Our hospital laboratories count blood cells on one machine, then make and stain smears by hand at another bench.
We want one automated haematology workcell: a blood cell analyzer, a slide maker and stainer, a validation screen, and the furniture that carries them.

1. We will buy 200 a year. This is a premium product; reliable results come before price.
2. Count 120 samples an hour, and make and stain up to 120 smears an hour. Our method uses three staining liquids, with at least 40 seconds in each.
3. Report red cells, platelets, haemoglobin, and white cells by kind.
4. Take capped tubes of 13 x 75 mm, with caps 16 mm across. Identify them by barcode, mix them by turning them over, and never uncap them. Staff must also be able to hand in a single urgent tube.
5. Draw no more than 130 microlitres for a count and 100 for a smear.
6. Run for an hour at full rate without staff: tubes, blank slides and finished slides. Slides are 76 x 26 x 1 mm.
7. Stay within 2.8 m wide with the screen in its working position, 0.9 m deep and 1.8 m high, because shelves hang above.
8. Weigh no more than 500 kg with liquids. Each section must pass a 900 mm door.
9. Keep the bulk liquids inside the furniture, and catch the contents of any one container that leaks.
10. Run from one 230 V outlet and draw no more than 900 W.
11. Stop moving parts when a cover over them is opened. Staff must be able to load tubes and slides, and take out finished slides, while it runs.
12. Carry a 22 inch screen with the VESA 100 hole pattern, adjustable for standing and seated staff.
13. Meet IEC 61010-1 for laboratory equipment.

The designer's answer:

**What an hour at full rate means**

1. 120 an hour leaves 30 s for each sample and each slide. An hour's tubes are 120, so I use racks of ten tubes at 20 mm pitch, 25 mm wide, and make room for twelve. The hardest load on the sample side is the needle going through a cap. On the slide side, it is time.

**Getting racks through a narrow machine**

2. Racks stand front to back and are pushed sideways. Twelve take 12 x 25 = 300 mm; the upper tray has 318 mm between its inner end and the parked pusher. Finished racks go down 217 mm to a second tray underneath. Trays side by side would add about 300 mm to the 870 mm analyzer. At 1170 mm it would no longer stand on one 1105 mm half of the cabinet.

3. The pusher moves twelve racks of about 0.2 kg. At a friction of 0.3 that is 12 x 0.2 x 9.81 x 0.3 = 7 N. Its belt drive could give 30 N, but is turned down to 14 N, because fingers can reach it.

4. A rotor with four cages turns whole racks over. A single cage would have to finish all its mixing before the first tube: ten turns at 20 rpm cost 30 s, one sample per rack. With four, waiting racks mix with the one being sampled. Two adjacent full racks unbalance it by 0.2 x 9.81 x 0.08 x 1.4 = 0.22 N m; motor and 4:1 belt give 3 N m. Each cage roof sits 1 mm above the caps, holds the tubes when inverted, and strips them off the rising needle.

**One needle for every tube**

5. The needle travels 500 mm, which covers all ten rack positions and a cup behind the front hatch. A second needle for urgent tubes would need its own piercing drive and blood path to rinse.

6. The needle is 1.6 mm outside and 0.6 mm inside. When it meets the cap, 83 mm stands free between its collar and the guide. Clamped above and guided below, it buckles at π² x 193,000 x 0.315 / (0.7 x 83.5)² = 176 N. The drive peaks at 150 N. A 1.2 mm needle of the same bore would buckle at 53 N, below the 90 N running force.

7. On its way to the sampling valve and to the slide, whole blood passes one small valve, and otherwise runs in needles of 0.6 mm bore and in 0.5 mm capillary, about 0.2 µl per mm. It moves as a slug between air, so I plan 110 µl for a count and 75 µl for a smear.

8. Three syringe blocks have six pistons each, and each block has its own screw drive. The six pistons' area is 460 mm², so 1 bar needs 46 N; the drive gives 200 N and the rest is for seal friction. Blocks are clear acrylic, which shows bubbles.

9. Red cells and platelets are counted through a 0.06 mm aperture, haemoglobin by green light over a 10 mm path, and white cells by laser scatter and fluorescence. The flow cell shifts 1.5 mm each way for alignment.

**From blank glass to dry smear**

10. The magazine holds 160 slides. A 0.8 mm blade pushes out the lowest through a 1.5 mm gate: one 1 mm slide passes, two can't.

11. The spreader is 0.75 mm PET, 24 mm wide, with 12 mm free. Its stiffness is 3 x 2800 x 0.84 / 12³ = 4.1 N/mm, so a 0.2 mm dip at 42 degrees presses with 4.1 x 0.2 / cos² 42° = 1.5 N. Slots in its arm set this.

12. Six wells lie on an arc round one lifting, turning arm. A straight row would still need a turning axis, because slides arrive crosswise and leave lengthwise. Each liquid has two wells, so a slide can stay for nearly two cycles. Per slide the lift covers 923 mm at 60 mm/s, 15 s, and turning about 770 degrees at 120 degrees/s adds 6 s.

13. A chute stands each slide on edge. A ram takes it under warm air for 25 s, then into a ten-slit basket.

**Furniture, covers and screen**

14. The cabinet is two welded tube frames bolted together, each 1105 x 800 mm with its panels, so each passes the door end first. Three full 20 l containers weigh 62 kg. Two 20 x 40 x 1.5 mm bearers share this. Even with all of it on the middle of one, 608 N x 656 mm / 4 / 1745 mm³ = 57 MPa, where S235 yields at 235 MPa.

15. The screen hangs on a bought arm beside the slide module. On top of the analyzer it would reach 1.91 m, above the limit.

**Wires and liquids that don't get mixed up**

16. Four motion boards share one bus. Bus plugs and home-sensor plugs must be of different families, so that a swap can't put 5 V on the bus. Each bus socket needs surge protection, because a lead runs between the instruments. The boards are still drawn bare, without either.

17. Leads and tubes to the needle and stain head run in loops; those to the door run down beside its hinge. Most other lines follow the walls through bushed holes.

**How 200 a year sets the processes**

- Chassis and most covers: steel, laser-cut and folded, with no tooling of their own. 3 mm walls are tapped; thinner sheets mostly take clinch nuts. The wet shelf, rack trays, spill trays and bottle tray are stainless.
- Drives: sixteen linear axes share one rail size and one motor frame size. Six belt carriages, ten motor mounts and ten nut blocks per machine are milled aluminium, repeated enough for fixtures.
- Large shells: six thermoformed ABS pieces, with sides leaning at least 3 degrees to leave the tool.
- Racks: injection-moulded ABS, 2,400 a year, drafted 1 degree for a plain two-part mould. The basket's outlet cover is moulded too, because its inner screw feet can't be thermoformed.
- Hatch, chute, basket and several arms: printed PA12, too intricate to fold and too few for moulds.
- Bought: motors, rails, belts, bearings, valves, pumps, optics, computers, supplies, compressor and screen arm.

**Order of assembly and service**

1. Weld and coat the frames; fit floors, worktops and doors.
2. Build bulkhead, rotor and spine on the bench, then screw them to the analyzer base.
3. Add hatch, rack bay, boards, wet shelf, optics, door and covers.
4. Build the slide deck with its stations, then close it.
5. On site, bolt the halves together, set the instruments on top with the bottle tray's drain hose through the worktop, fit the screen, put in the containers, connect, close the cabinet backs and prime.

The analyzer door swings 117 degrees for access to the needle. Bulk liquids are changed through the cabinet doors, and the 1 l reagent bottles through the analyzer door.

**Check against the brief**

1. Volume: the processes suit 200 a year. Price: not costed.
2. 120 counts an hour: to be tested. Piercing and drawing take about 4 s, which leaves 26 s for rinsing, dilution and counting. 120 smears an hour with 40 s per liquid: not shown, since drying and the ram's travel take 25 + 330 / 80 = 29 of the 30 s, before the slide's fall into the channel and the ram's starts and stops. The 25 s is a guess, so a second drying place must win time; to be tested, with filling and draining.
3. Results: all four have a measuring path; accuracy to be tested.
4. Tubes: met for size (13.3 mm cells for 13 mm tubes, 4 mm between caps) and hand feeding, and in racks for barcode and mixing. Missed for the hand-fed tube, which staff must identify and turn over themselves. The hatch needs a barcode reader and a driven clamp that turns the tube over; its motor and gear must make room, as tube and cap sweep 84 mm. Twist of the needle carriage under piercing is to be tested.
5. Sample volume: the planned 110 and 75 µl are within 130 and 100 µl. That they are enough, and that the slugs arrive whole, is to be tested.
6. One hour without staff: 120 tubes in twelve racks, met, where ten would hold only 100; 160 blank slides for the 120 needed, met. Finished slides: missed. The basket fills in 5 minutes if every sample gets a smear. A changer for twelve baskets must be added and its room worked out.
7. Size: met, about 2.54 m wide, 0.80 m deep and 1.61 m high, where 2.8, 0.9 and 1.8 m are allowed.
8. Mass: met, estimated at 395 kg filled, of 500 kg. Door: met; the largest passing side is 800 mm, of 900 mm.
9. Bulk liquids inside: met, as the 20 l and 5 l containers stand in the cabinet. Leaks: met for the 5 l stains and the 20 l containers. The spill trays' walls are 160 mm high, as 20 l / 0.134 m² free beside three containers = 149 mm; at 40 mm they would hold only about 5 l. But a full container of 21 kg must be lifted over them. That stays open: the trays need a front flap that seals, or the containers must be filled and emptied in place. The tray for the analyzer's 1 l bottles holds only about 0.1 l, so a hose drains it into the spill tray below. With 20 mm of liquid over it, its 8 mm hole passes 0.6 x 50 mm² x 0.63 m/s = 19 ml/s, so leaks of up to 1.1 l a minute are caught while the hole is clear; a bottle that splits open overflows the tray, which must be enlarged to hold the whole litre, and tested. The four bottles have 246 - 4 x 56 = 22 mm of play and can slide over the hole, so the tray needs stops that keep them off it.
10. One outlet: met, as all five mains cords plug into one strip with a single inlet. Power: to be tested. With every 24 V fuse in use at its limit it is 600 W, plus 320 W for compressor, computer and screen: 920 W, before the losses in the 24 V supplies. So the controls must hold the 24 V load to 17 A: 17 x 24 / 0.85 + 320 = 800 W at 85% efficiency. Whether the full rate needs more is part of that test.
11. Stopping: met at analyzer door, stainer hood and slide-loading lid; missed where racks and basket pass, and at the hatch for urgent tubes. The hatch needs a switch that stops the needle, or a guard that keeps hands from it while it runs on. Without its switch, the lid would let staff reach among running drives. The switch stops the slide module, while the analyzer counts on. Slides in the wells then stay there longer; what that does to the stain is to be tested. The relay cuts the suction too, so a slide that hangs on the cup falls; the cup's valve and the drain pump need a supply that stays on. Loading blank slides while running: missed, as the slide module stands still until the lid is shut. The magazine needs a guard that lets slides in but no hand through to the drives, so that the lid needn't stop them. Loading tubes and taking out finished slides while running is possible, but rack pushers (14 N running, 28 N peak) and basket feed (90 N, 150 N peak) stay within reach. So do the rack lift (90 N, 150 N peak) and the needle, through the openings where racks leave the upper tray and enter the lower one; they need guards that let a rack through but no hand. The pushers are turned down to twice the 7 N that their load needs, since the friction is a guess. The basket feed must be turned down in the same way, once its load has been measured. Pinching is to be tested.
12. Screen: met for size and hole pattern. Its middle moves from 1.19 to 1.37 m above the floor; whether that suits both seated and standing staff is to be tested.
13. IEC 61010-1: missed as drawn, since it covers the moving parts that check 11 leaves within reach; once they are guarded, the whole is to be tested.

One more trade-off: no axis has a brake. The needle's 8 mm lead can run back when the door cuts current, so the needle may sink until its point stands bare below its guide. A spring must pull it back up whenever current is cut. This must be tested before release.

**Next**

1. Add what checks 2, 4, 6, 9, 10 and 11, the board sockets and the needle still need; the model that follows has none of it.
2. Test it, and all else that is to be tested above; release waits for all of this.

design.py (build123d, millimetres) builds the pieces and their assembly, and ends with product, the parts list, where each made piece names the folder of its shop programs. Its other words: bodies: what moves as one, the first standing still; joins: how the copies of a body hold; joints: a tree, each at 0 in the pose drawn; stops: copies that meet at the end of a range; loops: pins that close a linkage; couples: gears, screws, belts and cables; cables: drawn only; order: each copy with the way it comes from, and how far; show: about six seconds of the product at work; bends: pressed aside as the other moves; yearly: how many are made in a year; spec: the ratings, loads, sizes and flows of such a product; drives: what moves each axis; tools: tool points with their payload. Part 1 of 7:

FILE: design.py
"""Haematology workcell: blood cell analyzer, slide maker and stainer, monitor arm and two-part cabinet."""

import functools
import math
import re
from collections import defaultdict
from contextlib import contextmanager

from build123d import *


# ======================================================================== sizes

# Materials and finishes
STEEL, TUBE_STEEL, STAINLESS, TURNING_STAINLESS = "steel DC01", "mild steel S235", "stainless steel 304", "stainless steel 303"
ALUMINIUM, SHEET_ALUMINIUM, NYLON, ACETAL = "aluminium 6061-T6", "aluminium 5052-H32", "PA12", "acetal (POM)"
WHITE, DARK, BLACK, ZINC, BRIGHT, SMOKED = "#e4e4e6 paint", "#45444a paint", "black plastic", "zinc steel", "stainless steel", "dark grey clear"

# Screws: coarse pitches and clearance holes
PITCH = {3: 0.5, 4: 0.7, 5: 0.8, 6: 1, 8: 1.25, 10: 1.5}
FREE, PILOT = {2.9: 3.4, 3: 3.4, 4: 4.5, 4.2: 4.8, 5: 5.5, 6: 6.6, 8: 9}, {2.9: 2.3, 4.2: 3.3}
HEADS = {"ISO4762": {3: (5.5, 3), 4: (7, 4), 5: (8.5, 5), 6: (10, 6), 8: (13, 8)}, "ISO7380": {3: (5.7, 1.65), 4: (7.6, 2.2), 5: (9.5, 2.75), 6: (10.5, 3.3)}}
SCREW_NAMES = {"ISO4762": "Cap screw", "ISO7380": "Button screw", "ISO4026": "Set screw", "TAPPING": "Tapping screw"}
WALL, SKIN, THIN, LIGHT, SHELL = 3, 2, 1.5, 1, 3  # chassis walls, steel covers, two light sheets, plastic shells
CLINCH = {3: (4.2, 6.3, 1.5), 4: (5.4, 7.9, 2), 5: (6.4, 8.7, 2)}  # hole, body and height of the nuts in sheet under 3; thicker sheet is tapped
LEAD_IN, ADJUST = 0.5, 1.5  # chamfer at the mouth of a seat; how far a slot lets a piece be set each way
FAR = 900  # a piece is brought in from this far

# Linear axes. X runs along the rail from the motor, and Z stands on the wall that carries it
RAIL_W, RAIL_H, RAIL_STOP, RAIL_PITCH = 12, 8, 4, 25  # MGN12
RUNNER_L, RUNNER_W, RUNNER_TOP, RUNNER_HOLES = 46, 27, 13, 20  # MGN12H
MOTOR_W, MOTOR_L, MOTOR_HOLES, MOTOR_PILOT, MOTOR_SHAFT, MOTOR_SHAFT_L, MOTOR_THREAD = 42, 40, 31, 22, 5, 22, 4.5  # NEMA 17
BIG_MOTOR_W, BIG_MOTOR_L, BIG_MOTOR_HOLES, BIG_MOTOR_PILOT, BIG_MOTOR_SHAFT = 57, 56, 47.14, 38.1, 6.35  # NEMA 23
ROTOR_D, ROTOR_END = 22, 10
BELT_W, BELT_T, BELT_SLOT = 6, 1.2, (1.5, 6.7)  # GT2
PULLEY_D, WHEEL_D, BELT_FEED = 12.2, 50.4, 40  # over 20 and 80 teeth; travel in a turn of the small one
BELT_Y, BELT_Z, HOME, CARRIAGE_L, CARRIAGE_T = -26, 4, 32, 30, 4
LEAD_D, LEAD_Z, MOUNT_T, NUT_D, NUT_FLANGE, NUT_HOLES, NUT_BLOCK_TOP = 8, 26, 8, 10, 21, 16, 39  # Tr8
SCREW_HOME = MOUNT_T + HOME
BELT_TOP = RUNNER_TOP + CARRIAGE_T
PUSHER_NEWTONS = 14, 28  # the rack pushers stay within reach, so their current is turned down
BELT_NEWTONS, SCREW_NEWTONS = (30, 60), {2: (200, 400), 4: (90, 150), 8: (90, 150)}  # running and holding, by lead, from 0.2 and 0.45 N m; at lead 4 the current is turned down

# Cabinet: X from the seam between its halves, Y from its front, Z from the floor
CABINET_W, CABINET_H, CABINET_D = 2210, 870, 800
RIM, RIM_R, RIM_INNER_R, WORKTOP_W, WORKTOP_T, EDGE_T = 43, 75, 20, 1024, 16, 12
TUBE, TUBE_WALL, FRONT_RAIL_H, FRAME_Y, SILL_Z, CLEARANCE = 40, 2, 100, 32, 30, 6
HALF_W, FRAME_TOP = CABINET_W / 2 - RIM, CABINET_H - WORKTOP_T
RAIL_L, CROSS_L = HALF_W - 2 * TUBE, CABINET_D - 2 * FRAME_Y - 2 * TUBE
DOOR_W, DOOR_H, DOOR_D, DOOR_GAP, DOOR_START, DOOR_Y = 509, 773, 20, 2, 3, 0.5
WORKTOP_MID, BEARER_SPAN, FOOT_SPAN, POST_BOLTS = 1 + WORKTOP_W / 2, 600, 580, (150, 690)
FLOOR_BEARER_W, FLOOR_BEARER_WALL, FLOOR_BEARER_SPAN = 20, 1.5, 440  # two bearers under each floor carry the containers
SPILL_H = 160  # holds 20 l beside three containers
HINGE_IN, HINGE_BACK, HINGE_FOOT, HINGE_H, HINGE_SCREWS, DOOR_SWING, WIDE_SWING = 10, 9, 21, 16, (36, 52), 90, 117

# Analyzer: X, Y and Z from its left, front, bottom corner
ANALYZER_AT, ANALYZER_W, ANALYZER_D, ANALYZER_H, CORNER_R = (-877, 60, 902), 870, 670, 705, 55
BAND_Y, BAND_T, BAND_W, BAND_Z, COVER_SEAM, EDGING = 26, 8, 50, 661, 645, 5
FRONT_X, FRONT_Z, FRONT_D, FRONT_T, FRONT_R, TUCK_H, TUCK_D = (53, 524), (2, 660), 20, 4, 6, 24, 14  # the door, and how its foot curves in
SCREEN_AT, SCREEN_W, SCREEN_H = (234.5, 532), 257, 194  # 12.1 inch
LANE_X, LIGHT_Z, LIGHT_W, LIGHT_H = 463, 560, 13, 138
HATCH_W, HATCH_Z, HATCH_R, HATCH_GAP, HATCH_TILT = 60, (324, 464), 8, 1.5, 30
SILL_X, SILL_H, SILL_SCREW_X = (194, 382), 18, (219, 357)
BAY_X, BAY_Y, TRAY_X, TRAY_Y, UPPER_Z, LOWER_Z = 527, 268, (478, 831), 16, 332, 115
UPPER_FASCIA, UPPER_WALL_Z, LOWER_LIP_Z, UPPER_GUIDE_Z = (304, 336), 381, 136, 387
USB_AT, BUTTON_AT, SWITCH_Y, MAINS_SWITCH_Z, STOP_SWITCH_Z = (788, 80), (830, 80), 355, 360, 608
ANALYZER_FEET, PAD_D = ((60, 817), (60, 620)), 28
ANALYZER_PLINTH, PLINTH_RIM = ((44, 832), (40, 652), 20), (30, 26)
BOTTLES_AT, DRAIN_Y, DRAIN_D, SPIGOT_L = (138, 126), 46, (8, 10, 16), 20  # the bottle tray drains between two bottles; bore, spigot, and its way through base and worktop
RACK_L, RACK_W, RACK_H, RACK_FOOT, RACK_Y, RACK_PITCH = 212, 25, 58, 12, 52, 25.4
TUBE_D, TUBE_L, TUBE_PITCH, TUBE_Z, CAP_D, CAP_TOP, TUBES = 13, 75, 20, 21, 16, 103, 10  # 13 x 75
UPPER_RACKS, UPPER_RACK_X, LOWER_RACKS, LOWER_RACK_X = 5, 555.9, 4, 537
EMPTY_RACKS, EMPTY_RACK_X = 2, 789.6  # they wait at the lower tray's end, beyond the pusher's reach

# Inside the analyzer
SPINE_X, BULKHEAD_Y, BOARD_WALL_X, STAND_Y, SHELF_Z, WET_Z, LIP = 315, 300, 642, 552, 542, 150, 25
SHELL_TOP, SHELL_BACK, SHELL_RIGHT, OPEN_X = ANALYZER_H - SKIN, ANALYZER_D - SKIN, ANALYZER_W - SKIN, 505
PUSHER_DROP, PUSHER_REACH, TRANSFER_Z, TRANSFER_STROKE, TRAVERSE_Z, LIFT_Y = 56, 140, 404, 270, 600, 100
HUB, HUB_T, CAGE_L, CAGE_W, CAGE_H, MIXER_SPAN, SHAFT_D, JOURNAL_D = 50, 20, 204, 26, 104, 175, 16, 12
MIXER_Z, CAGE_Y = UPPER_Z - HUB / 2 - THIN, RACK_Y + TRANSFER_STROKE + 10
BEARING, HOUSING_T, HOUSING_HOLES, DISC_D, DISC_Z = (12, 28, 8), 11, 40, 70, 25  # 6001
MANUAL_Y, NEEDLE_OUT, NEEDLE_D, PIERCE_Z, PIERCE_STROKE, NEEDLE_L, RINSE_Z = 36, 47, 1.6, 630, 100, 150, (441, 470)
HATCH_PIVOT, MODULE, PINION_TEETH, SECTOR_TEETH, MESH_ANGLE, GEAR_X = (10, 325), 1, 18, 80, 50, (435, 443)
SYRINGE_Y, SYRINGE_Z, SYRINGE_STROKE, PISTON_L, PISTON_Z, PISTON_PITCH = (215, 395, 545), 60, 40, 58, 20, 20
PISTONS, SYRINGE_BLOCK, SYRINGE_W, SYRINGE_D, MANIFOLD_T, PORT_Z, SEAL_CORD = (5, 12, 8, 8, 12, 12), (122, 176), 136, 40, 18, 34, 1.5
BENCH_AT, BENCH, BEAM_Z, CELL_BLOCK, CHAMBER_D, CHAMBER_PITCH, CHAMBERS = (160, 300, SHELF_Z + 15), (230, 340, 10), 25, 44, 22, 28, 5
CELL_X, SPLITTER_X, REFLECTED_RUN, TRANSMITTED_RUN = -35, 55, 62, 47  # flow cell on the bench; from it to the splitter
METER_W, METER_H, METER_Z, METER_SEAL, COUNTER_L, CUVETTE_L, METER_CAP_T, METER_DISC = 32, 40, 24, 5, 22, 12, 10, (8, 1)
BOARDS = {"Motion board": (200, 120), "Valve board": (150, 70), "Amplifier board": (90, 60), "Light board": (140, 16)}
BOARD_T, STANDOFF_L, PLUG_PITCH = 1.6, 10, 28
PLUGS = {  # where the sockets stand on each board
    "Motion board": {**{f"{kind} {k + 1}": (PLUG_PITCH * (k - 2.5), y) for kind, y in (("motor", 51), ("home", -51)) for k in range(6)}, "power": (-89, 22), "bus in": (-89, -20), "bus out": (89, -20), "link": (89, 14)},
    "Valve board": {**{f"bank {k + 1}": (PLUG_PITCH * (k - 1.5), 25) for k in range(4)}, "power": (-50, -26), "link": (-18, -26), "heater 1": (20, -26), "heater 2": (48, -26)},
    "Amplifier board": {**{f"input {k + 1}": (13 * (k - 2), 23) for k in range(5)}, "link": (0, -23)},
    "Light board": {"link": (0, -1.5)}}

# Slide module: X, Y and Z from its left, front, bottom corner
SLIDE_AT, SLIDE_W, SLIDE_D, LID_Z, SLIDE_LEFT = (0, 60, 910), 792, 540, 254, -2
FASCIA_X, FASCIA_D, SWELL_X, SWELL, SWELL_Z = (5, 634), 16, (215, 565), 14, (142, 190)
WINDOWS = {"Drop window": (104, 92, 73, 45.9), "Stain window": (568, 70, 71, 30)}  # middle, width, foot, radius at the foot
WINDOW_TOP, DISH_AT, DISH_R, DISH_DEPTH, DISH_KNOB = 245, (311, 45), 106, 13, 56
HOOD_X, HOOD_Y, HOOD_Z, HOOD_R, HOOD_DRAFT = (412, 638), (190, 510), 382, 14, 4
TOWER_X, TOWER_Z, TOWER_R, TOWER_SEAM, TOWER_Y, BELLY, BELLY_Z = 640, 414, 18, 136, 110, 26, 183
OUT_TRAY, OUTLET, UPRIGHT_TOP, UPRIGHT_W = (128, (40, 436), (0, 43)), (97, (180, 426), 92), 115, 18
BASKET, BASKET_BODY, BASKET_WINDOW, BASKET_AT = (107, 78, 31), (100, 74), (88, (10, 21)), (853, 91, 34)
DEBRIS_X, DEBRIS_D, DEBRIS_H, SLIDE_FEET = (15, 197), 180, 12, ((768, 50), (18, 215), (18, 515), (770, 518))
SLIDE_PLINTH = (220, 786), (34, 500), 28

# Inside the slide module
GLASS = (26, 76, 1)  # microscope slide
DECK_Z, DECK_X, DECK_Y, TRACK_Y, DROP_X, MAGAZINE_X, GLASS_Z, STACK = 48, (24, 783), (34, 500), 100, 104, 311, 72, 160
GLASS_TOP, STACK_Z, MAGAZINE_TOP, POCKET, POCKET_SILL = GLASS_Z + GLASS[2], GLASS_Z + 5, 237.5, 0.8, 0.5
DROP_Y, DROP_Z, DROP_NEEDLE_L, SMEAR_X, SPREADER_Z, SPREAD_ANGLE, SPREAD_STROKE = 72, 208, 81, 52, 90, 42, 90
STAIN_AT, STAIN_R, CUP_R, STAIN_WALL_Y, STAIN_LIFT_Z, STAIN_SPAN, WELLS, WELL_T = (534, 250), 150, 123, 460, 255, 75, (35, 64, 93, 122, 151, 180), 20
STAIN_TURN, STAIN_CARRY = (-60, 300), 12  # a slide goes round by the left, away from the tower, with the lift so far down: over the marker and under the lead screw
ESCAPE_Y, ESCAPE_STROKE, ESCAPE_T, GATE = 181, 30, 0.8, 1.5  # the blade is thinner than one slide, and the gate lower than two
CHANNEL_Y, CHANNEL_W, CHANNEL_Z, RAM_T, RAM_H, RAM_STROKE, DRYING_X = STAIN_AT[1] - GLASS[0] / 2, 3.6, DECK_Z + 2, 3, 16, 165, 710
SLITS, SLIT_PITCH, SLIT_W, SLIT_L, SLIT_FLOOR, SLITS_FILLED, BASKET_STROKE = 10, 7, 4.2, 92, 7, 6, 180

# Monitor and its arm
ARM_AT, ARM_POST_H, ARM_L, ARM_RISE, ARM_H, ARM_W = (930, 620), 148, 207, 38, 50, 38
BOOM_L, BOOM_OFFSET, BOOM_RISE, BOOM_TURN, MONITOR_TURN = 250, 34, 50, -76, -6
MONITOR, BEZEL, VESA = (512, 304, 45), 15, 100  # VESA 100, M4


# ======================================================================== features that many pieces share

RIGHT, LEFT, BACK, FRONT, UP, DOWN = (Vector(v) for v in ((1, 0, 0), (-1, 0, 0), (0, 1, 0), (0, -1, 0), (0, 0, 1), (0, 0, -1)))
CUT, ON_BASE = Mode.SUBTRACT, (Align.CENTER, Align.CENTER, Align.MIN)
HERE = Location()


def frame(origin, x=RIGHT, z=UP):
    return Plane(origin=Vector(origin), x_dir=x, z_dir=z).location


def facing(origin, z):
    """A place whose Z points that way."""
    return frame(origin, BACK if abs(z.X) > 0.9 else RIGHT if abs(z.X) < 1e-6 else z.cross(UP), z)


def spot(at, point):
    return (at * Pos(Vector(point))).position


def heading(at, way):
    return spot(at, way) - at.position


def grid(xs, ys, zs):
    """All points with these coordinates; each is a number or several."""
    xs, ys, zs = ([v] if isinstance(v, (int, float)) else v for v in (xs, ys, zs))
    return [(x, y, z) for x in xs for y in ys for z in zs]


def both(size, middle=0):
    return middle - size / 2, middle + size / 2


def row(count, pitch, first):
    return [first + k * pitch for k in range(count)]


def ring(count, diameter, z=0, start=0):
    return [(diameter / 2 * math.cos(a), diameter / 2 * math.sin(a), z) for a in (math.radians(start + 360 * k / count) for k in range(count))]


def block(xs, ys, zs, mode=Mode.ADD, r=0, about=Axis.Z, at=HERE):
    """A block between these faces; its edges along one axis may be rounded."""
    low, high = zip(*(sorted(v) for v in (xs, ys, zs)))
    with BuildPart() as box:
        with Locations(low):
            Box(*(b - a for a, b in zip(low, high)), align=Align.MIN)
        if r:
            fillet(box.edges().filter_by(about), r)
    add(box.part.moved(at), mode=mode)


def rods(points, way, d, length, mode=Mode.ADD, at=HERE):
    """Round bosses that start at these points."""
    with Locations(*(at * facing(p, way) for p in points)):
        Cylinder(d / 2, length, align=ON_BASE, mode=mode)


def holes(points, way, d, depth, at=HERE):
    """Holes that enter at these points. A hole of a thread's own size is tapped."""
    rods(points, way, d, depth, CUT, at)


def seats(points, way, d, depth, at=HERE):
    """Holes with a lead-in."""
    holes(points, way, d, depth, at)
    with Locations(*(at * facing(p, way) for p in points)):
        Cone(d / 2 + LEAD_IN, d / 2, LEAD_IN, align=ON_BASE, mode=CUT)


def slots(points, d, depth, at=HERE):
    """Slots along X, down from the level of at, in which a piece is set."""
    with BuildPart() as cutter:
        with BuildSketch():
            with Locations(*points):
                SlotCenterToCenter(2 * ADJUST, d)
        extrude(amount=-depth)
    add(cutter.part.moved(at), mode=CUT)


def outline(points):
    """A flat face through corners (u, v), or (u, v, radius) where one is rounded."""
    with BuildSketch() as sketch:
        with BuildLine():
            Polyline(*(p[:2] for p in points), close=True)
        make_face()
        for u, v, radius in (p for p in points if len(p) > 2):
            fillet(sketch.vertices().sort_by_distance((u, v, 0))[0], radius)
    return sketch.sketch


def across(axis, station):
    """The sketch plane across an axis: (y, z) across X, (x, z) across Y, (x, y) across Z."""
    return {"X": Plane.YZ.offset(station), "Y": Plane.XZ.offset(-station), "Z": Plane.XY.offset(station)}[axis]


def prism(points, axis, span, mode=Mode.ADD):
    """An outline drawn across an axis and extruded along it."""
    extrude(across(axis, span[0]) * outline(points), span[1] - span[0], dir={"X": RIGHT, "Y": BACK, "Z": UP}[axis], mode=mode)


def turned(points, mode=Mode.ADD):
    """An outline of (radius, z) revolved about Z."""
    revolve(Plane.XZ * outline(points), Axis.Z, mode=mode)


def strip(points, t, axis, span, mode=Mode.ADD):
    """Sheet folded along one axis. The points trace one face, and the metal lies to their left; a corner (u, v, radius) is rolled to that inner radius."""
    line = [Vector(p[:2]) for p in points]
    ways = [(b - a).normalized() for a, b in zip(line, line[1:])]
    lefts = [UP.cross(w) for w in ways]
    near, far = [points[0][:2]], [tuple(line[0] + lefts[0] * t)[:2]]
    for k in range(1, len(line) - 1):
        inner = points[k][2] if len(points[k]) > 2 else t
        outside = ways[k - 1].cross(ways[k]).Z > 0
        mitre = line[k] + (lefts[k - 1] + lefts[k]) * (t / (1 + lefts[k - 1].dot(lefts[k])))
        near.append((line[k].X, line[k].Y, inner + t * outside))
        far.append((mitre.X, mitre.Y, inner + t * (not outside)))
    prism([*near, points[-1][:2], tuple(line[-1] + lefts[-1] * t)[:2], *far[::-1]], axis, span, mode)


def flange(start, end, out, toward, t, height):
    """A square flange with an inner radius of one thickness. start and end lie on its sharp outer corner; the sheet runs out to within 2 t of it."""
    plane = Plane(origin=Vector(start), x_dir=out, z_dir=out.cross(toward))
    with BuildSketch() as section:
        with BuildLine():
            RadiusArc((-2 * t, 0), (0, 2 * t), -2 * t)
            Polyline((0, 2 * t), (0, height), (-t, height), (-t, 2 * t))
            RadiusArc((-t, 2 * t), (-2 * t, t), t)
            Line((-2 * t, t), (-2 * t, 0))
        make_face()
    run = Vector(end) - Vector(start)
    extrude(plane * section.sketch, run.length, dir=run.normalized())


def taps(points, way, d, depth):
    """The tapped holes of a bought part, for the parts list."""
    return [{"male": False, "d": d, "pitch": PITCH[d], "from": list(p), "to": list(Vector(p) + way * depth)} for p in points]


# ======================================================================== parts list and assembly plan

PIECES, SHAPES, PLACES, BODIES = {}, {}, defaultdict(list), defaultdict(list, frame=[])
JOINS, JOINTS, STOPS, LOOPS, COUPLES, DRIVES, BENDS, BENCHES, DATUM = [], [], [], [], [], [], [], [[]], [HERE]


def listed(name, shape, **entry):
    PIECES[name], SHAPES[name] = entry, shape
    return name


def piece(**entry):
    """Enters make_<piece> in the parts list."""
    def enter(function):
        shape, folder = functools.cache(function), function.__name__.removeprefix("make_")
        listed(folder.replace("_", " ").capitalize(), shape, **entry, **({} if "bought" in entry else {"folder": folder}))
        return shape
    return enter


def made(material, finish, **more):
    return piece(material=material, finish=finish, **more)


def bought(name, finish, grams, **more):
    return piece(bought=name, finish=finish, grams=grams, **more)


def place(name, at=HERE, body="frame"):
    PLACES[name].append(DATUM[-1] * at)
    BODIES[body].append(f"{name}-{len(PLACES[name])}")
    return BODIES[body][-1]


def step(copies, way=UP, travel=None, **how):
    """The next step of the assembly: these copies come from that way."""
    rounded = lambda v: [round(c, 4) for c in v]
    if isinstance(way, list):
        how["path"] = [rounded(move) for move in way]
    elif "in_place" not in how:
        how.update({"from": rounded(way), "travel": travel or FAR})
    BENCHES[-1].append({"put": list(copies), **how})
    return list(copies)


def fit(name, at=HERE, way=UP, body="frame", travel=None, **how):
    return step([place(name, at, body)], way, travel, **how)[0]


def fit_all(name, places, way=UP, body="frame", travel=None, **how):
    return step([place(name, at, body) for at in places], way, travel, **how)


def screws(size, points, way, at=HERE, body="frame", via=(), **how):
    """Screws whose heads bear at these points and whose shanks point that way. via: their way out of a closed room."""
    # Set screws, and screws on what moves, get thread-locking adhesive, which isn't listed
    name = listed(SCREW_NAMES[size.split()[0]] + " " + size.split()[1], functools.partial(make_screw, size), bought=size, finish="stainless steel")
    out, travel = -heading(at, way), float(size.rpartition("x")[2]) + 2
    return fit_all(name, [at * facing(p, -way) for p in points], [out * travel, *via] if via else out, body, travel, **how)


class Seam:
    """A row of screws: their heads bear at the points, and they pass that way through t of one piece into the next."""

    def __init__(self, size, points, way, t):
        self.size, self.points, self.way, self.t = size, points, way, t
        self.d = float(size.split()[1].lstrip("M").partition("x")[0])

    def past(self, t=0):
        return [Vector(p) + self.way * (self.t + t) for p in self.points]

    def clear(self, at=HERE):
        holes(self.points, self.way, FREE[self.d], self.t, at)

    def tap(self, depth, at=HERE):
        holes(self.past(), self.way, PILOT.get(self.d, self.d), depth, at)

    def fit(self, at=HERE, body="frame", via=()):
        return screws(self.size, self.points, self.way, at, body, via)


@contextmanager
def bench(name, way=UP, travel=None, datum=HERE):
    """What is fitted inside is built aside, and then comes in as one from that way. Its places count from datum."""
    BENCHES.append([])
    DATUM.append(DATUM[-1] * datum)
    yield
    DATUM.pop()
    steps = BENCHES.pop()
    BENCHES[-1].append({"group": name, "steps": steps})
    step(["@" + name], way, travel)


def join(kind, first, *others):
    JOINS.extend([first, other, kind] for other in others)


def joint(name, kind, on, at, way, span=None, point=(0, 0, 0), **more):
    """A joint that moves the body of its own name."""
    at = DATUM[-1] * at
    JOINTS.append({"name": name, "type": kind, "on": on, "moves": name, "at": [round(c, 3) for c in spot(at, point)], "axis": [round(c, 5) for c in heading(at, way)], **({"range": list(span)} if span else {}), **more})


def copies(name):
    shape = SHAPES[name]()
    return [Part(shape.wrapped.Moved(at.wrapped)) for at in PLACES[name]]


# ======================================================================== standard parts


@functools.cache
def make_screw(size):
    standard, _, sizes = size.partition(" ")
    d, length = (float(v) for v in sizes.lstrip("M").split("x"))
    with BuildPart() as part:
        if standard == "ISO4026":
            turned([(0, 0), (d / 2, 0), (d / 2, 0.12 * d - length), (0.38 * d, -length), (0, -length)])
            top = 0
        else:
            head, top = HEADS[standard][d] if standard in HEADS else (1.9 * d, 0.83 * d)
            crown = [(head / 2, 0.9 * top), (0.45 * head, top)] if standard == "ISO4762" else [(head / 2, 0.2 * top), (0.4 * head, 0.65 * top), (0.22 * head, top)]
            point = (0.1 * d, 0.8 * d) if standard == "TAPPING" else (0.38 * d, 0.12 * d)
            turned([(0, -length), (point[0], -length), (d / 2, point[1] - length), (d / 2, 0), (head / 2, 0), *crown, (0, top)])
        with BuildSketch(Plane.XY.offset(top)):
            RegularPolygon(d * (0.45 if standard == "ISO4762" else 0.3), 6)
        extrude(amount=-0.4 * d, mode=CUT)
    return part.part


def nut(d, flats, height):
    with BuildPart() as part:
        with BuildSketch():
            RegularPolygon(flats / 2, 6, major_radius=False)
            Circle(d / 2, mode=CUT)
        extrude(amount=height)
    return part.part


NUTS = {}  # for each sheet with clinch nuts: its thickness, and the seams that end in it


@functools.cache
def make_clinch_nut(d):
    hole, body, height = CLINCH[d]
    with BuildPart() as part:
        turned([(d / 2, -0.9), (hole / 2, -0.9), (hole / 2, 0), (body / 2, 0), (body / 2, height), (d / 2, height)])
    return part.part


def nut_holes(name):
    t, seams = NUTS[name]
    for seam in seams:
        holes(seam.past(), seam.way, CLINCH[seam.d][0], t)


def fit_sheet(name, at=HERE, way=UP):
    """A sheet, and the nuts that are pressed into it."""
    sheet, (t, seams) = fit(name, at, way), NUTS.get(name, (0, ()))
    for seam in seams:
        size = f"M{seam.d:g}"
        kind = listed("Clinch nut " + size, functools.partial(make_clinch_nut, seam.d), bought="CLINCH " + size, finish=ZINC)
        join("press", sheet, *fit_all(kind, [at * facing(p, seam.way) for p in seam.past(t)], heading(at, seam.way), travel=5))
    return sheet


# ======================================================================== drive parts, shared by all axes

MOTOR_TAPS = grid(both(MOTOR_HOLES), both(MOTOR_HOLES), 0)
RUNNER_TAPS = grid(both(RUNNER_HOLES), both(RUNNER_HOLES), RUNNER_TOP)
STEPPER = "stepper motor NEMA 17, 24 V 1.2 A, 0.45 N m"
GUIDE = "linear guide MGN12H with end stops"


def stepper_case(width, length, pilot, shaft):
    with BuildPart() as part:
        Box(width, width, length, align=(Align.CENTER, Align.CENTER, Align.MAX))
        chamfer(part.edges().filter_by(Axis.Z), width / 14)
        rods([(0, 0, 0)], UP, pilot, 2)
        holes([(0, 0, 2)], DOWN, shaft + 0.06, length - 4)
        holes([(0, 0, 0.05 - ROTOR_END)], DOWN, ROTOR_D + 0.3, length - 2 * ROTOR_END + 0.1)
        block((-width / 2 - 5, -width / 2), both(16), (2 - length, 11 - length))  # keyed socket
    return part.part


def motor_shaft(d, case, out):
    """With its rotor, in a case of this length."""
    rods([(0, 0, 6.1 - case)], UP, d, case - 6.1 + out)
    rods([(0, 0, -ROTOR_END)], DOWN, ROTOR_D, case - 2 * ROTOR_END)


@bought(STEPPER, BLACK, 230, threads=taps(MOTOR_TAPS, DOWN, 3, MOTOR_THREAD))
def make_stepper():
    with BuildPart() as part:
        add(stepper_case(MOTOR_W, MOTOR_L, MOTOR_PILOT, MOTOR_SHAFT))
        holes(MOTOR_TAPS, DOWN, 3, MOTOR_THREAD)
    return part.part


@bought(STEPPER, BRIGHT, 60)
def make_stepper_shaft():
    with BuildPart() as part:
        motor_shaft(MOTOR_SHAFT, MOTOR_L, MOTOR_SHAFT_L)
        block((2, 3), both(6), (6, MOTOR_SHAFT_L), CUT)  # flat for the set screw
    return part.part


def pulley(d, bore, hub):
    """A flanged pulley, drawn over its teeth, with the hub above and a set screw in it."""
    with BuildPart() as part:
        turned([(bore / 2, -1.5), (d / 2 + 2, -1.5), (d / 2 + 2, -0.5), (d / 2, -0.5), (d / 2, BELT_W + 0.5), (d / 2 + 2, BELT_W + 0.5), (d / 2 + 2, BELT_W + 1.5), (hub / 2, BELT_W + 1.5), (hub / 2, 14.5), (bore / 2, 14.5)])
        holes([(hub / 2, 0, 11)], LEFT, 3, hub / 2)
    return part.part


@bought("timing pulley GT2, 20 teeth, bore 5", "aluminium", 6, threads=taps([(7, 0, 11)], LEFT, 3, 4.5))
def make_pulley():
    return pulley(PULLEY_D, MOTOR_SHAFT, 14)


IDLER = "belt idler GT2, 20 teeth, on a ball-bearing stud M4"


@bought(IDLER, BRIGHT, 4, threads=[{"male": True, "d": 4, "pitch": PITCH[4], "from": [0, 0, 0], "to": [0, 0, -WALL]}])
def make_idler_stud():
    with BuildPart() as part:
        turned([(0, -WALL), (2, -WALL), (2, 0), (4, 0), (4, 2.4), (2.5, 2.4), (2.5, 11.6), (4, 11.6), (4, 14), (0, 14)])
    return part.part


@bought(IDLER, "aluminium", 4)
def make_idler():
    r = PULLEY_D / 2
    with BuildPart() as part:
        turned([(2.53, 2.5), (r + 2, 2.5), (r + 2, 3.5), (r, 3.5), (r, 10.5), (r + 2, 10.5), (r + 2, 11.5), (2.53, 11.5)])
    return part.part


@functools.cache
def make_belt(span, far_d=PULLEY_D):
    """A closed belt from a small pulley at the origin to another along X."""
    lean = math.asin((far_d - PULLEY_D) / 2 / span)
    with BuildPart() as part:
        with BuildSketch():
            for grow, mode in ((BELT_T, Mode.ADD), (0, CUT)):
                radii = PULLEY_D / 2 + grow, far_d / 2 + grow
                near, far = ([(x - r * math.sin(lean), side * r * math.cos(lean)) for side in (1, -1)] for x, r in zip((0, span), radii))
                with BuildLine():
                    ThreePointArc(near[0], (-radii[0], 0), near[1])
                    Line(near[1], far[1])
                    ThreePointArc(far[1], (span + radii[1], 0), far[0])
                    Line(far[0], near[0])
                make_face(mode=mode)
        extrude(amount=BELT_W)
    return part.part


def belt(span, far_d=PULLEY_D):
    length = 2 * round(span + math.pi * (PULLEY_D + far_d + 1) / 4 + (far_d - PULLEY_D) ** 2 / 8 / span)  # whole teeth; the motor's slots take up the rest
    return listed(f"Belt {length}", functools.partial(make_belt, span, far_d), bought=f"timing belt GT2, {length} x {BELT_W}", finish="black rubber", material="rubber CR", grams=round(length / 110))


def rail_length(stroke):
    return stroke + RUNNER_L + 2 * RAIL_STOP


def rail_holes(stroke):
    """Along the rail from its runner's first place: both ends and every fourth hole; every second under the needle's thrust."""
    last = (stroke + 20) // RAIL_PITCH
    return [RAIL_PITCH * k - 10 for k in (*range(0, last - 1, 2 if stroke >= 500 else 4), last)]


@functools.cache
def make_rail(stroke):
    ends = -RUNNER_L / 2 - RAIL_STOP, stroke + RUNNER_L / 2 + RAIL_STOP
    w = RAIL_W / 2
    with BuildPart() as part:
        prism([(-w, 0), (w, 0), (w, 4.5), (w - 1, 5.5), (w, 6.5), (w, RAIL_H), (-w, RAIL_H), (-w, 6.5), (1 - w, 5.5), (-w, 4.5)], "X", ends)
        for x in (ends[0], ends[1] - RAIL_STOP):
            block((x, x + RAIL_STOP), both(8), (RAIL_H, RAIL_H + 4))
        holes(grid(rail_holes(stroke), 0, RAIL_H), DOWN, 3.5, RAIL_H)
        holes(grid(rail_holes(stroke), 0, RAIL_H), DOWN, 6, 4.5)
    return part.part


@bought(GUIDE, BRIGHT, 54, threads=taps(RUNNER_TAPS, DOWN, 3, 4.5))
def make_runner():
    w = RAIL_W / 2 + 0.03
    with BuildPart() as part:
        block(both(RUNNER_L), both(RUNNER_W), (3, RUNNER_TOP))
        prism([(-w, 0), (w, 0), (w, 4.5), (w - 1, 5.5), (w, 6.5), (w, RAIL_H + 0.03), (-w, RAIL_H + 0.03), (-w, 6.5), (1 - w, 5.5), (-w, 4.5)], "X", both(RUNNER_L), CUT)
        holes(RUNNER_TAPS, DOWN, 3, 4.5)
    return part.part


@bought("optical home sensor 5 V, reflective, with plug", BLACK, 4)
def make_home_sensor():
    """It looks along +X from the origin."""
    with BuildPart() as part:
        block((-7, 0), both(10), (0, 18))
        block((-16, -7), both(10), (0, 3))
        holes([(0, 0, 15)], LEFT, 3.6, 0.6)
        holes([(-12, 0, 3)], DOWN, FREE[3], 3)
    return part.part


BELT_GRIPS = both(16)  # eight teeth apart


@made(ALUMINIUM, "aluminium")
def make_belt_carriage():
    """Sits on the runner; two set screws pinch the belt in the slot of its leg."""
    strand = BELT_Y + PULLEY_D / 2
    with BuildPart() as part:
        block(both(CARRIAGE_L), (strand - 4, RUNNER_W / 2 + 0.5), (RUNNER_TOP, BELT_TOP))
        block(both(CARRIAGE_L), (strand - 4, -RUNNER_W / 2 - 1.5), (BELT_Z - 0.5, RUNNER_TOP))
        block(both(CARRIAGE_L), both(BELT_SLOT[0], strand + BELT_T / 2), (0, BELT_Z - 0.5 + BELT_SLOT[1]), CUT)
        holes(RUNNER_TAPS, UP, FREE[3], CARRIAGE_T)
        holes(grid(BELT_GRIPS, strand - 4, BELT_Z + BELT_W / 2), BACK, 3, 4)
    return part.part


def lead_screw_name(lead):
    return f"stepper linear actuator NEMA 17, 24 V 1.2 A, with lead screw Tr8 x {lead} and nut"


@functools.cache
def make_screw_motor():
    with BuildPart() as part:
        add(stepper_case(MOTOR_W, MOTOR_L, MOTOR_PILOT, LEAD_D))
        holes(MOTOR_TAPS, DOWN, 3, MOTOR_THREAD)
    return part.part


@functools.cache
def make_lead_screw(stroke):
    with BuildPart() as part:
        motor_shaft(LEAD_D, MOTOR_L, SCREW_HOME + stroke + 2)
        chamfer(part.edges().sort_by(Axis.Z)[-1], 1)
    return part.part


NUT_TAPS = grid(both(NUT_HOLES), 0, 0)


@functools.cache
def make_lead_nut():
    with BuildPart() as part:
        turned([(LEAD_D / 2 + 0.03, -4), (NUT_FLANGE / 2, -4), (NUT_FLANGE / 2, 0), (NUT_D / 2, 0), (NUT_D / 2, 11), (LEAD_D / 2 + 0.03, 11)])
        holes(NUT_TAPS, DOWN, 3, 4)
    return part.part


MOUNT_TAPS = grid(MOUNT_T / 2, both(16), 0)


@made(ALUMINIUM, "aluminium")
def make_motor_mount():
    with BuildPart() as part:
        block((0, MOUNT_T), both(MOTOR_W + 2), (0, LEAD_Z + MOTOR_W / 2 + 1), r=2, about=Axis.X)
        seats([(0, 0, LEAD_Z)], RIGHT, MOTOR_PILOT + 0.2, MOUNT_T)
        holes(grid(0, both(MOTOR_HOLES), both(MOTOR_HOLES, LEAD_Z)), RIGHT, FREE[3], MOUNT_T)
        holes(MOUNT_TAPS, UP, 4, 11)
    return part.part


@made(ALUMINIUM, "aluminium")
def make_nut_block():
    with BuildPart() as part:
        block(both(CARRIAGE_L + 2), both(RUNNER_W + 1), (RUNNER_TOP, NUT_BLOCK_TOP))
        seats([(-CARRIAGE_L / 2 - 1, 0, LEAD_Z)], RIGHT, NUT_D + 0.2, CARRIAGE_L + 2)
        holes(grid(-CARRIAGE_L / 2 - 1, 0, both(NUT_HOLES, LEAD_Z)), RIGHT, 3.2, CARRIAGE_L + 2)
        holes(RUNNER_TAPS, UP, FREE[3], NUT_BLOCK_TOP - RUNNER_TOP)
    return part.part


def motor_holes(at, t=WALL):
    """The NEMA 17 face, in a wall whose far side carries the motor; it slides along X to set a belt or a mesh."""
    slots([(0, 0, 0)], MOTOR_PILOT + 0.4, t, at)
    slots(MOTOR_TAPS, FREE[3], t, at)


def payload_holes(at, z, t=WALL):
    holes(grid(both(RUNNER_HOLES), both(RUNNER_HOLES), z), UP, FREE[3], t, at)


SENSORS = {}  # the copy that watches each axis


class LinearAxis:
    """A rail on a wall. now: how far the runner stands from home as drawn."""

    home = top = 0

    def __init__(self, name, at, stroke, now, speed, on="frame"):
        self.name, self.at, self.stroke, self.now, self.speed, self.on = name, at, stroke, now, speed, on
        self.carriage = at * Pos(self.home + now, 0, 0)
        self.normal, self.along = heading(at, UP), heading(at, RIGHT)

    def rail_taps(self):
        return grid([self.home + x for x in rail_holes(self.stroke)], 0, 0)

    def fit_guide(self, sensor):
        length = rail_length(self.stroke)
        rail = listed(f"Rail {length}", functools.partial(make_rail, self.stroke), bought=GUIDE, finish=BRIGHT, grams=round(0.65 * length))
        rail, runner = step([place(rail, self.at * Pos(self.home, 0, 0), self.on), place("Runner", self.carriage, self.name)], self.normal)
        covered = [x for x in rail_holes(self.stroke) if abs(x - self.now) < RUNNER_L / 2 + 4]
        heads = lambda xs: [(self.home + x, 0, RAIL_H - 4.5) for x in xs]
        screws("ISO4762 M3x8", heads(x for x in rail_holes(self.stroke) if x not in covered), DOWN, self.at, self.on)
        for x in covered:
            screws("ISO4762 M3x8", heads([x]), DOWN, self.at, self.on, aside={runner: list(self.along * ((x < self.stroke / 2) * self.stroke - self.now))})
        SENSORS[self.name] = fit("Home sensor", self.at * sensor, self.normal, self.on)
        screws("ISO4762 M3x6", [(-12, 0, 3)], DOWN, self.at * sensor, self.on)
        span = -self.now, self.stroke - self.now
        joint(self.name, "slide", self.on, self.carriage, RIGHT, span, (0, 0, RAIL_H))
        STOPS.extend({"joint": self.name, "at": end, "between": [runner, rail]} for end in span)

    def fit_payload(self, name, at=HERE):
        copy = fit(name, at, self.normal, self.name)
        self.fix_payload()
        return copy

    def fix_payload(self, via=()):
        """Four screws draw the payload and the carriage onto the runner."""
        length = max(n for n in (6, 8, 10, 12, 14, 16, 20, 25, 30, 32, 35, 40) if n <= self.top + WALL - RUNNER_TOP + 4)
        screws(f"ISO4762 M3x{length}", grid(both(RUNNER_HOLES), both(RUNNER_HOLES), self.top + WALL), DOWN, self.carriage, self.name, via)


class BeltAxis(LinearAxis):
    """A stepper behind the wall, and a belt beside the rail on the side of -Y; side=-1 puts it on the other."""

    home, top = HOME, BELT_TOP

    def __init__(self, *sizes, side=1, socket=0, newtons=BELT_NEWTONS, **more):
        super().__init__(*sizes, **more)
        self.side, self.span, self.newtons = side, self.stroke + 2 * HOME, newtons
        self.wheel = self.at * Pos(0, side * BELT_Y, 0)
        self.motor = self.wheel * Pos(0, 0, -WALL) * Rot(0, 0, socket)
        self.sensor = Pos(3, 0, 0)

    def drill(self):
        at = self.at
        motor_holes(at * Pos(0, self.side * BELT_Y, 0))
        holes([*self.rail_taps(), spot(self.sensor, (-12, 0, 0))], DOWN, 3, WALL, at)
        holes([(self.span, self.side * BELT_Y, 0)], DOWN, 4, WALL, at)

    def fit(self):
        rotor, idler = self.name + " motor", self.name + " idler"
        case, shaft = step([place("Stepper", self.motor, self.on), place("Stepper shaft", self.wheel * Pos(0, 0, -WALL), rotor)], -self.normal)
        screws("ISO7380 M3x6", MOTOR_TAPS, DOWN, self.wheel, self.on)
        self.fit_guide(self.sensor)
        wheel = fit("Pulley", self.wheel * Pos(0, 0, BELT_Z), self.normal, rotor)
        screws("ISO4026 M3x5", [(7, 0, BELT_Z + 11)], LEFT, self.wheel, rotor)
        far = self.wheel * Pos(self.span, 0, 0)
        _, free = step([place("Idler stud", far, self.on), place("Idler", far, idler)], self.normal)
        band = fit(belt(self.span), self.wheel * Pos(0, 0, BELT_Z), body=self.on, in_place="wound")
        turn = self.carriage * Rot(0, 0, 90 - 90 * self.side)
        clamp = fit("Belt carriage", turn, self.normal, self.name)
        screws("ISO4026 M3x4", grid(BELT_GRIPS, BELT_Y + PULLEY_D / 2 - 3.8, BELT_Z + BELT_W / 2), BACK, turn, self.name)
        joint(rotor, "hinge", self.on, self.wheel, UP)
        joint(idler, "hinge", self.on, far, UP)
        COUPLES.append({"follows": rotor, "drive": self.name, "ratio": -self.side * 360 / BELT_FEED, "between": [wheel, clamp], "belt": band})  # teeth of belts and pulleys aren't drawn
        COUPLES.append({"follows": idler, "drive": rotor, "between": [free, wheel], "belt": band})
        DRIVES.append({"joint": self.name, "by": [case, shaft], "rated": self.newtons[0], "peak": self.newtons[1], "speed": self.speed})


class ScrewAxis(LinearAxis):
    """A stepper whose shaft is the lead screw, on a mount at the rail's start; side=-1 puts the home sensor on the side of -Y."""

    home, top = SCREW_HOME, NUT_BLOCK_TOP

    def __init__(self, *sizes, lead=8, socket=0, side=1, **more):
        super().__init__(*sizes, **more)
        self.lead = lead
        self.motor = self.at * frame((0, 0, LEAD_Z), DOWN, RIGHT)
        self.socket = Rot(0, 0, socket)
        self.sensor = Pos(self.home - 10, side * (RUNNER_W / 2 + 3.5), 0) * Rot(0, 0, -90 * side)

    def drill(self):
        at = self.at
        holes([*self.rail_taps(), spot(self.sensor, (-12, 0, 0))], DOWN, 3, WALL, at)
        holes(MOUNT_TAPS, DOWN, FREE[4], WALL, at)

    def fit(self):
        rotor, unit, nut_x = self.name + " motor", lead_screw_name(self.lead), self.home + self.now - CARRIAGE_L / 2 - 1
        case = listed(f"Screw motor Tr8x{self.lead}", make_screw_motor, bought=unit, finish=BLACK, grams=230, threads=taps(MOTOR_TAPS, DOWN, 3, MOTOR_THREAD))
        screw = listed(f"Lead screw {self.stroke}", functools.partial(make_lead_screw, self.stroke), bought=unit, finish=BRIGHT, grams=80 + self.stroke // 3)
        nut = listed(f"Lead nut Tr8x{self.lead}", make_lead_nut, bought=unit, finish="brass", grams=11, threads=taps(NUT_TAPS, DOWN, 3, 4))
        self.fit_guide(self.sensor)
        with bench(self.name + " drive", self.normal):
            case, screw, nut = step([place(case, self.motor * self.socket, self.on), place(screw, self.motor, rotor), place(nut, self.motor * Pos(0, 0, nut_x), self.name)])
            fit("Motor mount", self.at, self.along, self.on)
            screws("ISO4762 M3x12", grid(both(MOTOR_HOLES), both(MOTOR_HOLES), MOUNT_T), DOWN, self.motor, self.on)
            fit("Nut block", self.carriage, self.along, self.name)
            screws("ISO4762 M3x35", grid(CARRIAGE_L / 2 + 1, 0, both(NUT_HOLES, LEAD_Z)), LEFT, self.carriage, self.name)
        screws("ISO7380 M4x10", [(x, y, -WALL) for x, y, _ in MOUNT_TAPS], UP, self.at, self.on)
        joint(rotor, "hinge", self.on, self.motor, UP)
        COUPLES.append({"follows": rotor, "drive": self.name, "ratio": -360 / self.lead, "between": [screw, nut], "unit": True})
        DRIVES.append({"joint": self.name, "by": [case, screw], "rated": SCREW_NEWTONS[self.lead][0], "peak": SCREW_NEWTONS[self.lead][1], "speed": self.speed})


# ======================================================================== rotary axes


def bearing_ring(inner, outer):
    with BuildPart() as part:
        turned([(inner / 2, 0), (outer / 2, 0), (outer / 2, BEARING[2]), (inner / 2, BEARING[2])])
    return part.part


@piece(bought="BEARING 6001", finish=BRIGHT)
def make_bearing_inner_ring():
    return bearing_ring(BEARING[0], 17.1)


@piece(bought="BEARING 6001", finish=BRIGHT)
def make_bearing_outer_ring():
    return bearing_ring(17.7, BEARING[1])


def fit_bearing(at, way, turning, still="frame"):
    return step([place("Bearing inner ring", at, turning), place("Bearing outer ring", at, still)], way)


@bought("timing pulley GT2, 80 teeth, bore 12", "aluminium", 50, threads=taps([(12, 0, 11)], LEFT, 3, 6))
def make_belt_wheel():
    return pulley(WHEEL_D, JOURNAL_D, 24)


@made(STEEL, ZINC)
def make_index_disc():
    """Four notches index the quarter turns; the wide one is home."""
    with BuildPart() as part:
        rods([(0, 0, 0)], UP, DISC_D, THIN)
        holes([(0, 0, 0)], UP, FREE[5], THIN)
        for k in range(4):
            block((DISC_D / 2 - 8, DISC_D), both(3 if k else 6), (0, THIN), CUT, at=Rot(0, 0, 90 * k))
    return part.part


FORK_X = DISC_D / 2 + 17


@bought("fork light barrier 5 V on a foot, with plug", BLACK, 8)
def make_index_sensor():
    """Drawn about the shaft that it watches."""
    with BuildPart() as part:
        block((DISC_D / 2 + 2, DISC_D / 2 + 12), both(10), (0, DISC_Z + 7))
        block((DISC_D / 2 - 6, DISC_D / 2 + 2), both(6), (DISC_Z - 5, DISC_Z + 7))
        block((DISC_D / 2 - 6, DISC_D / 2 + 2), both(6), (DISC_Z - 1.5, DISC_Z + 3), CUT)
        block((DISC_D / 2 + 12, FORK_X + 4), both(10), (0, 3))
        holes([(FORK_X, 0, 0)], UP, FREE[3], 3)
    return part.part


def fit_index(at, turning, still="frame"):
    """Disc on the shaft's end and its sensor, over the wall's face at."""
    fit("Index disc", at * Pos(0, 0, DISC_Z), heading(at, UP), turning)
    fit("Index sensor", at, heading(at, RIGHT), still, 60)
    screws("ISO4762 M3x6", [(FORK_X, 0, 3)], DOWN, at, still)


def fit_belt_stage(name, at, span, small, shaft, on="frame", flat=90, turn=(-180, 180)):
    """4 : 1 from a motor at span along X of at to the shaft at its origin; both hubs point along Z."""
    rotor, up, motor = name + " motor", heading(at, UP), at * Pos(span, 0, 0)
    wheel = fit("Belt wheel", at * Pos(0, 0, BELT_Z) * Rot(0, 0, flat), up, name)
    screws("ISO4026 M3x6", [(11.5, 0, BELT_Z + 11)], LEFT, at * Rot(0, 0, flat), name)
    pinion = fit(small, motor * Pos(0, 0, BELT_Z), up, rotor)
    screws("ISO4026 M3x5", [(shaft + 5, 0, BELT_Z + 11)], LEFT, motor, rotor)
    band = fit(belt(span, WHEEL_D), motor * Pos(0, 0, BELT_Z) * Rot(0, 0, 180), body=on, in_place="wound")
    joint(name, "hinge", on, at, UP, turn)
    joint(rotor, "hinge", on, motor, UP)
    COUPLES.append({"follows": rotor, "drive": name, "between": [pinion, wheel], "belt": band})


# ======================================================================== door hinge, feet, and units that stand on two ears

HINGE = "concealed pivot hinge, unplated steel, with a weld-on or a screw-on leaf"
HINGE_TAPS = grid(HINGE_SCREWS, HINGE_FOOT, 0)


@bought(HINGE, "blackened steel", 60, material=STEEL, threads=taps(HINGE_TAPS, FRONT, 5, 8))
def make_hinge_arm():
    """The pin stands at the origin; the door runs toward +X, in front of it."""
    with BuildPart() as part:
        prism([(-4.5, -4.5, 4), (22, -4.5, 4), (22, HINGE_FOOT), (15, HINGE_FOOT), (15, 4.5, 2), (-4.5, 4.5, 4)], "Z", both(8))
        block((15, HINGE_SCREWS[1] + 7), (HINGE_FOOT - 8, HINGE_FOOT), both(HINGE_H))
        rods([(0, 0, -HINGE_H / 2)], UP, 5, HINGE_H)
        holes(HINGE_TAPS, FRONT, 5, 8)
    return part.part


@bought(HINGE, "blackened steel", 16, material=STEEL)
def make_hinge_leaf():
    with BuildPart() as part:
        block((-5, 30), (-HINGE_BACK, 2.5 - HINGE_BACK), both(HINGE_H))
        for z in ((4.1, HINGE_H / 2), (-HINGE_H / 2, -4.1)):
            prism([(-5, -HINGE_BACK), (5, -HINGE_BACK), (5, 5, 4.9), (-5, 5, 4.9)], "Z", z)
        holes([(0, 0, -HINGE_H / 2)], UP, 5.06, HINGE_H)
    return part.part


def fit_hinges(places, door, copy):
    for at in places:
        _, leaf = step([place("Hinge arm", at), place("Hinge leaf", at, door)], BACK)
        join("weld", copy, leaf)


LEAF_Y, LEAF_L = (1, 3.5), 56


def leaf_screws(side):
    return Seam("ISO7380 M4x10", grid((4, 17), LEAF_Y[1], (side * 20, side * (LEAF_L - 8))), FRONT, LEAF_Y[1] - LEAF_Y[0])


def screw_on_leaf(side):
    """Its tongue runs up (1) or down (-1) along the door's stile."""
    with BuildPart() as part:
        block(both(10), (0.3 - HINGE_BACK, 2.5 - HINGE_BACK), both(HINGE_H))
        for z in ((4.1, HINGE_H / 2), (-HINGE_H / 2, -4.1)):
            prism([(-5, 0.3 - HINGE_BACK), (5, 0.3 - HINGE_BACK), (5, 5, 4.9), (-5, 5, 4.9)], "Z", z)
        block((0, 24), (-5, LEAF_Y[1]), (side * 4.1, side * HINGE_H / 2))
        block((-4, 24), LEAF_Y, (side * 4.1, side * LEAF_L), r=2, about=Axis.Y)
        holes([(0, 0, -HINGE_H / 2 - 0.5)], UP, 5.06, HINGE_H + 1)
        leaf_screws(side).clear()
    return part.part


@bought(HINGE, "blackened steel", 38, material=STEEL)
def make_bottom_hinge_leaf():
    return screw_on_leaf(1)


@bought(HINGE, "blackened steel", 38, material=STEEL)
def make_top_hinge_leaf():
    return screw_on_leaf(-1)

@bought(f"levelling foot M8, pad {PAD_D}", "black rubber", 30, threads=[{"male": True, "d": 8, "pitch": PITCH[8], "from": [0, 0, 10], "to": [0, 0, 52]}])
def make_instrument_foot():
    with BuildPart() as part:
        turned([(0, 0), (PAD_D / 2, 0), (PAD_D / 2, 3, 1.5), (6, 8, 4), (4, 8), (4, 52), (0, 52)])
    return part.part


def plinth(xs, ys, height, feet):
    """The dark frame under an instrument's base: it stiffens the plate, and its skirt hides the feet's stems."""
    pan(xs, ys, THIN, height)
    mirror(about=Plane.XY, mode=Mode.REPLACE)
    block(*((a + rim, b - rim) for (a, b), rim in zip((xs, ys), PLINTH_RIM)), (-THIN, 0), CUT, r=20)
    holes([(x, y, 0) for x, y, *_ in feet], DOWN, FREE[8], THIN)


@piece(bought="ISO4032 M8", finish=BRIGHT)
def make_foot_nut():
    return nut(8, 13, 6.8)


def fit_feet(points, drop, worktop):
    for foot in fit_all("Instrument foot", [Pos(x, y, -drop) for x, y, *_ in points], DOWN, travel=60):
        join("rests", foot, worktop)
    fit_all("Foot nut", [Pos(x, y, WALL) for x, y, *_ in points], UP, travel=30)


UNITS = {  # length, width and height, without the ears
    "Power supply": (215, 115, 50), "Embedded computer": (180, 130, 45), "Safety relay": (70, 45, 60), "Valve bank": (168, 30, 48), "Barcode reader": (26, 24, 24),
    "Sampling valve": (70, 60, 75), "Rocker valve": (28, 16, 34), "Outlet dryer": (36, 30, 44), "Laser": (100, 40, 40), "Photomultiplier": (26, 56, 50), "Scatter detector": (26, 20, 40),
    "Beam splitter": (26, 26, 40), "Reagent pump": (75, 32, 46), "Slide dryer": (60, 60, 70), "Slide marker": (40, 40, 70), "Compressor": (230, 130, 170), "Validation computer": (290, 95, 290), "Air reservoir": (240, 90, 90),
    "Socket strip": (280, 50, 42), "Fuse block": (70, 30, 35), "Hood switch": (24, 10, 12)}


OUTLETS = row(5, 45, -110)


def ears(name, z=0):
    return grid(both(UNITS[name][0] + 14), 0, z)


def cased(name, r=3):
    """A unit's case with its two ears; gives its sizes."""
    length, width, height = UNITS[name]
    block(both(length), both(width), (0, height), r=r)
    block(both(length + 26), both(min(width - 2 * r, 30)), (0, 3))
    holes(ears(name), UP, FREE[4], 3)
    return length, width, height


def unit_taps(units, t):
    for name, at in units:
        holes(ears(name), DOWN, 4, t, at)


def unit_seams(units):
    """Their screws, where they stand on a sheet with clinch nuts."""
    return [Seam("ISO7380 M4x8", [spot(at, p) for p in ears(name, 3)], heading(at, DOWN), 3) for name, at in units]


def fit_units(units, body="frame", size="ISO7380 M4x6"):
    for name, at in units:
        fit(name, at, heading(at, UP), body)
        screws(size, ears(name, 3), DOWN, at, body)


@bought("enclosed power supply, 100 to 240 V in, 24 V 25 A out, fused", "aluminium", 1500)
def make_power_supply():
    with BuildPart() as part:
        length, width, height = cased("Power supply")
        holes([(-50, 0, height)], DOWN, 58, 2)
        for x in row(6, 12, 10):
            block((x, x + 5), both(80), (height - 1, height), CUT)
        block((length / 2 - 16, length / 2), both(90), (height - 22, height), CUT)  # terminals
    return part.part


@bought("fanless embedded computer 24 V 30 W, with CAN, SPI, LVDS, USB, and 5 V and 12 V outputs", "black anodised aluminium", 1300)
def make_embedded_computer():
    with BuildPart() as part:
        length, width, height = cased("Embedded computer")
        for y in row(9, 13, -55):
            block(both(length), (y, y + 6), (height - 8, height), CUT)
    return part.part


@bought("safety relay 24 V with contacts for 25 A", "yellow plastic", 220)
def make_safety_relay():
    with BuildPart() as part:
        length, width, height = cased("Safety relay", 1)
        for x in both(length):
            block(both(24, x), both(width), (height - 15, height), CUT)
    return part.part


@bought("fuse block 32 V with blade fuses of 10 A, 3 A and 1 A", BLACK, 70)
def make_fuse_block():
    with BuildPart() as part:
        length, width, height = cased("Fuse block", 2)
        for x in both(20):
            block(both(2, x), both(width), (height - 10, height), CUT)
    return part.part
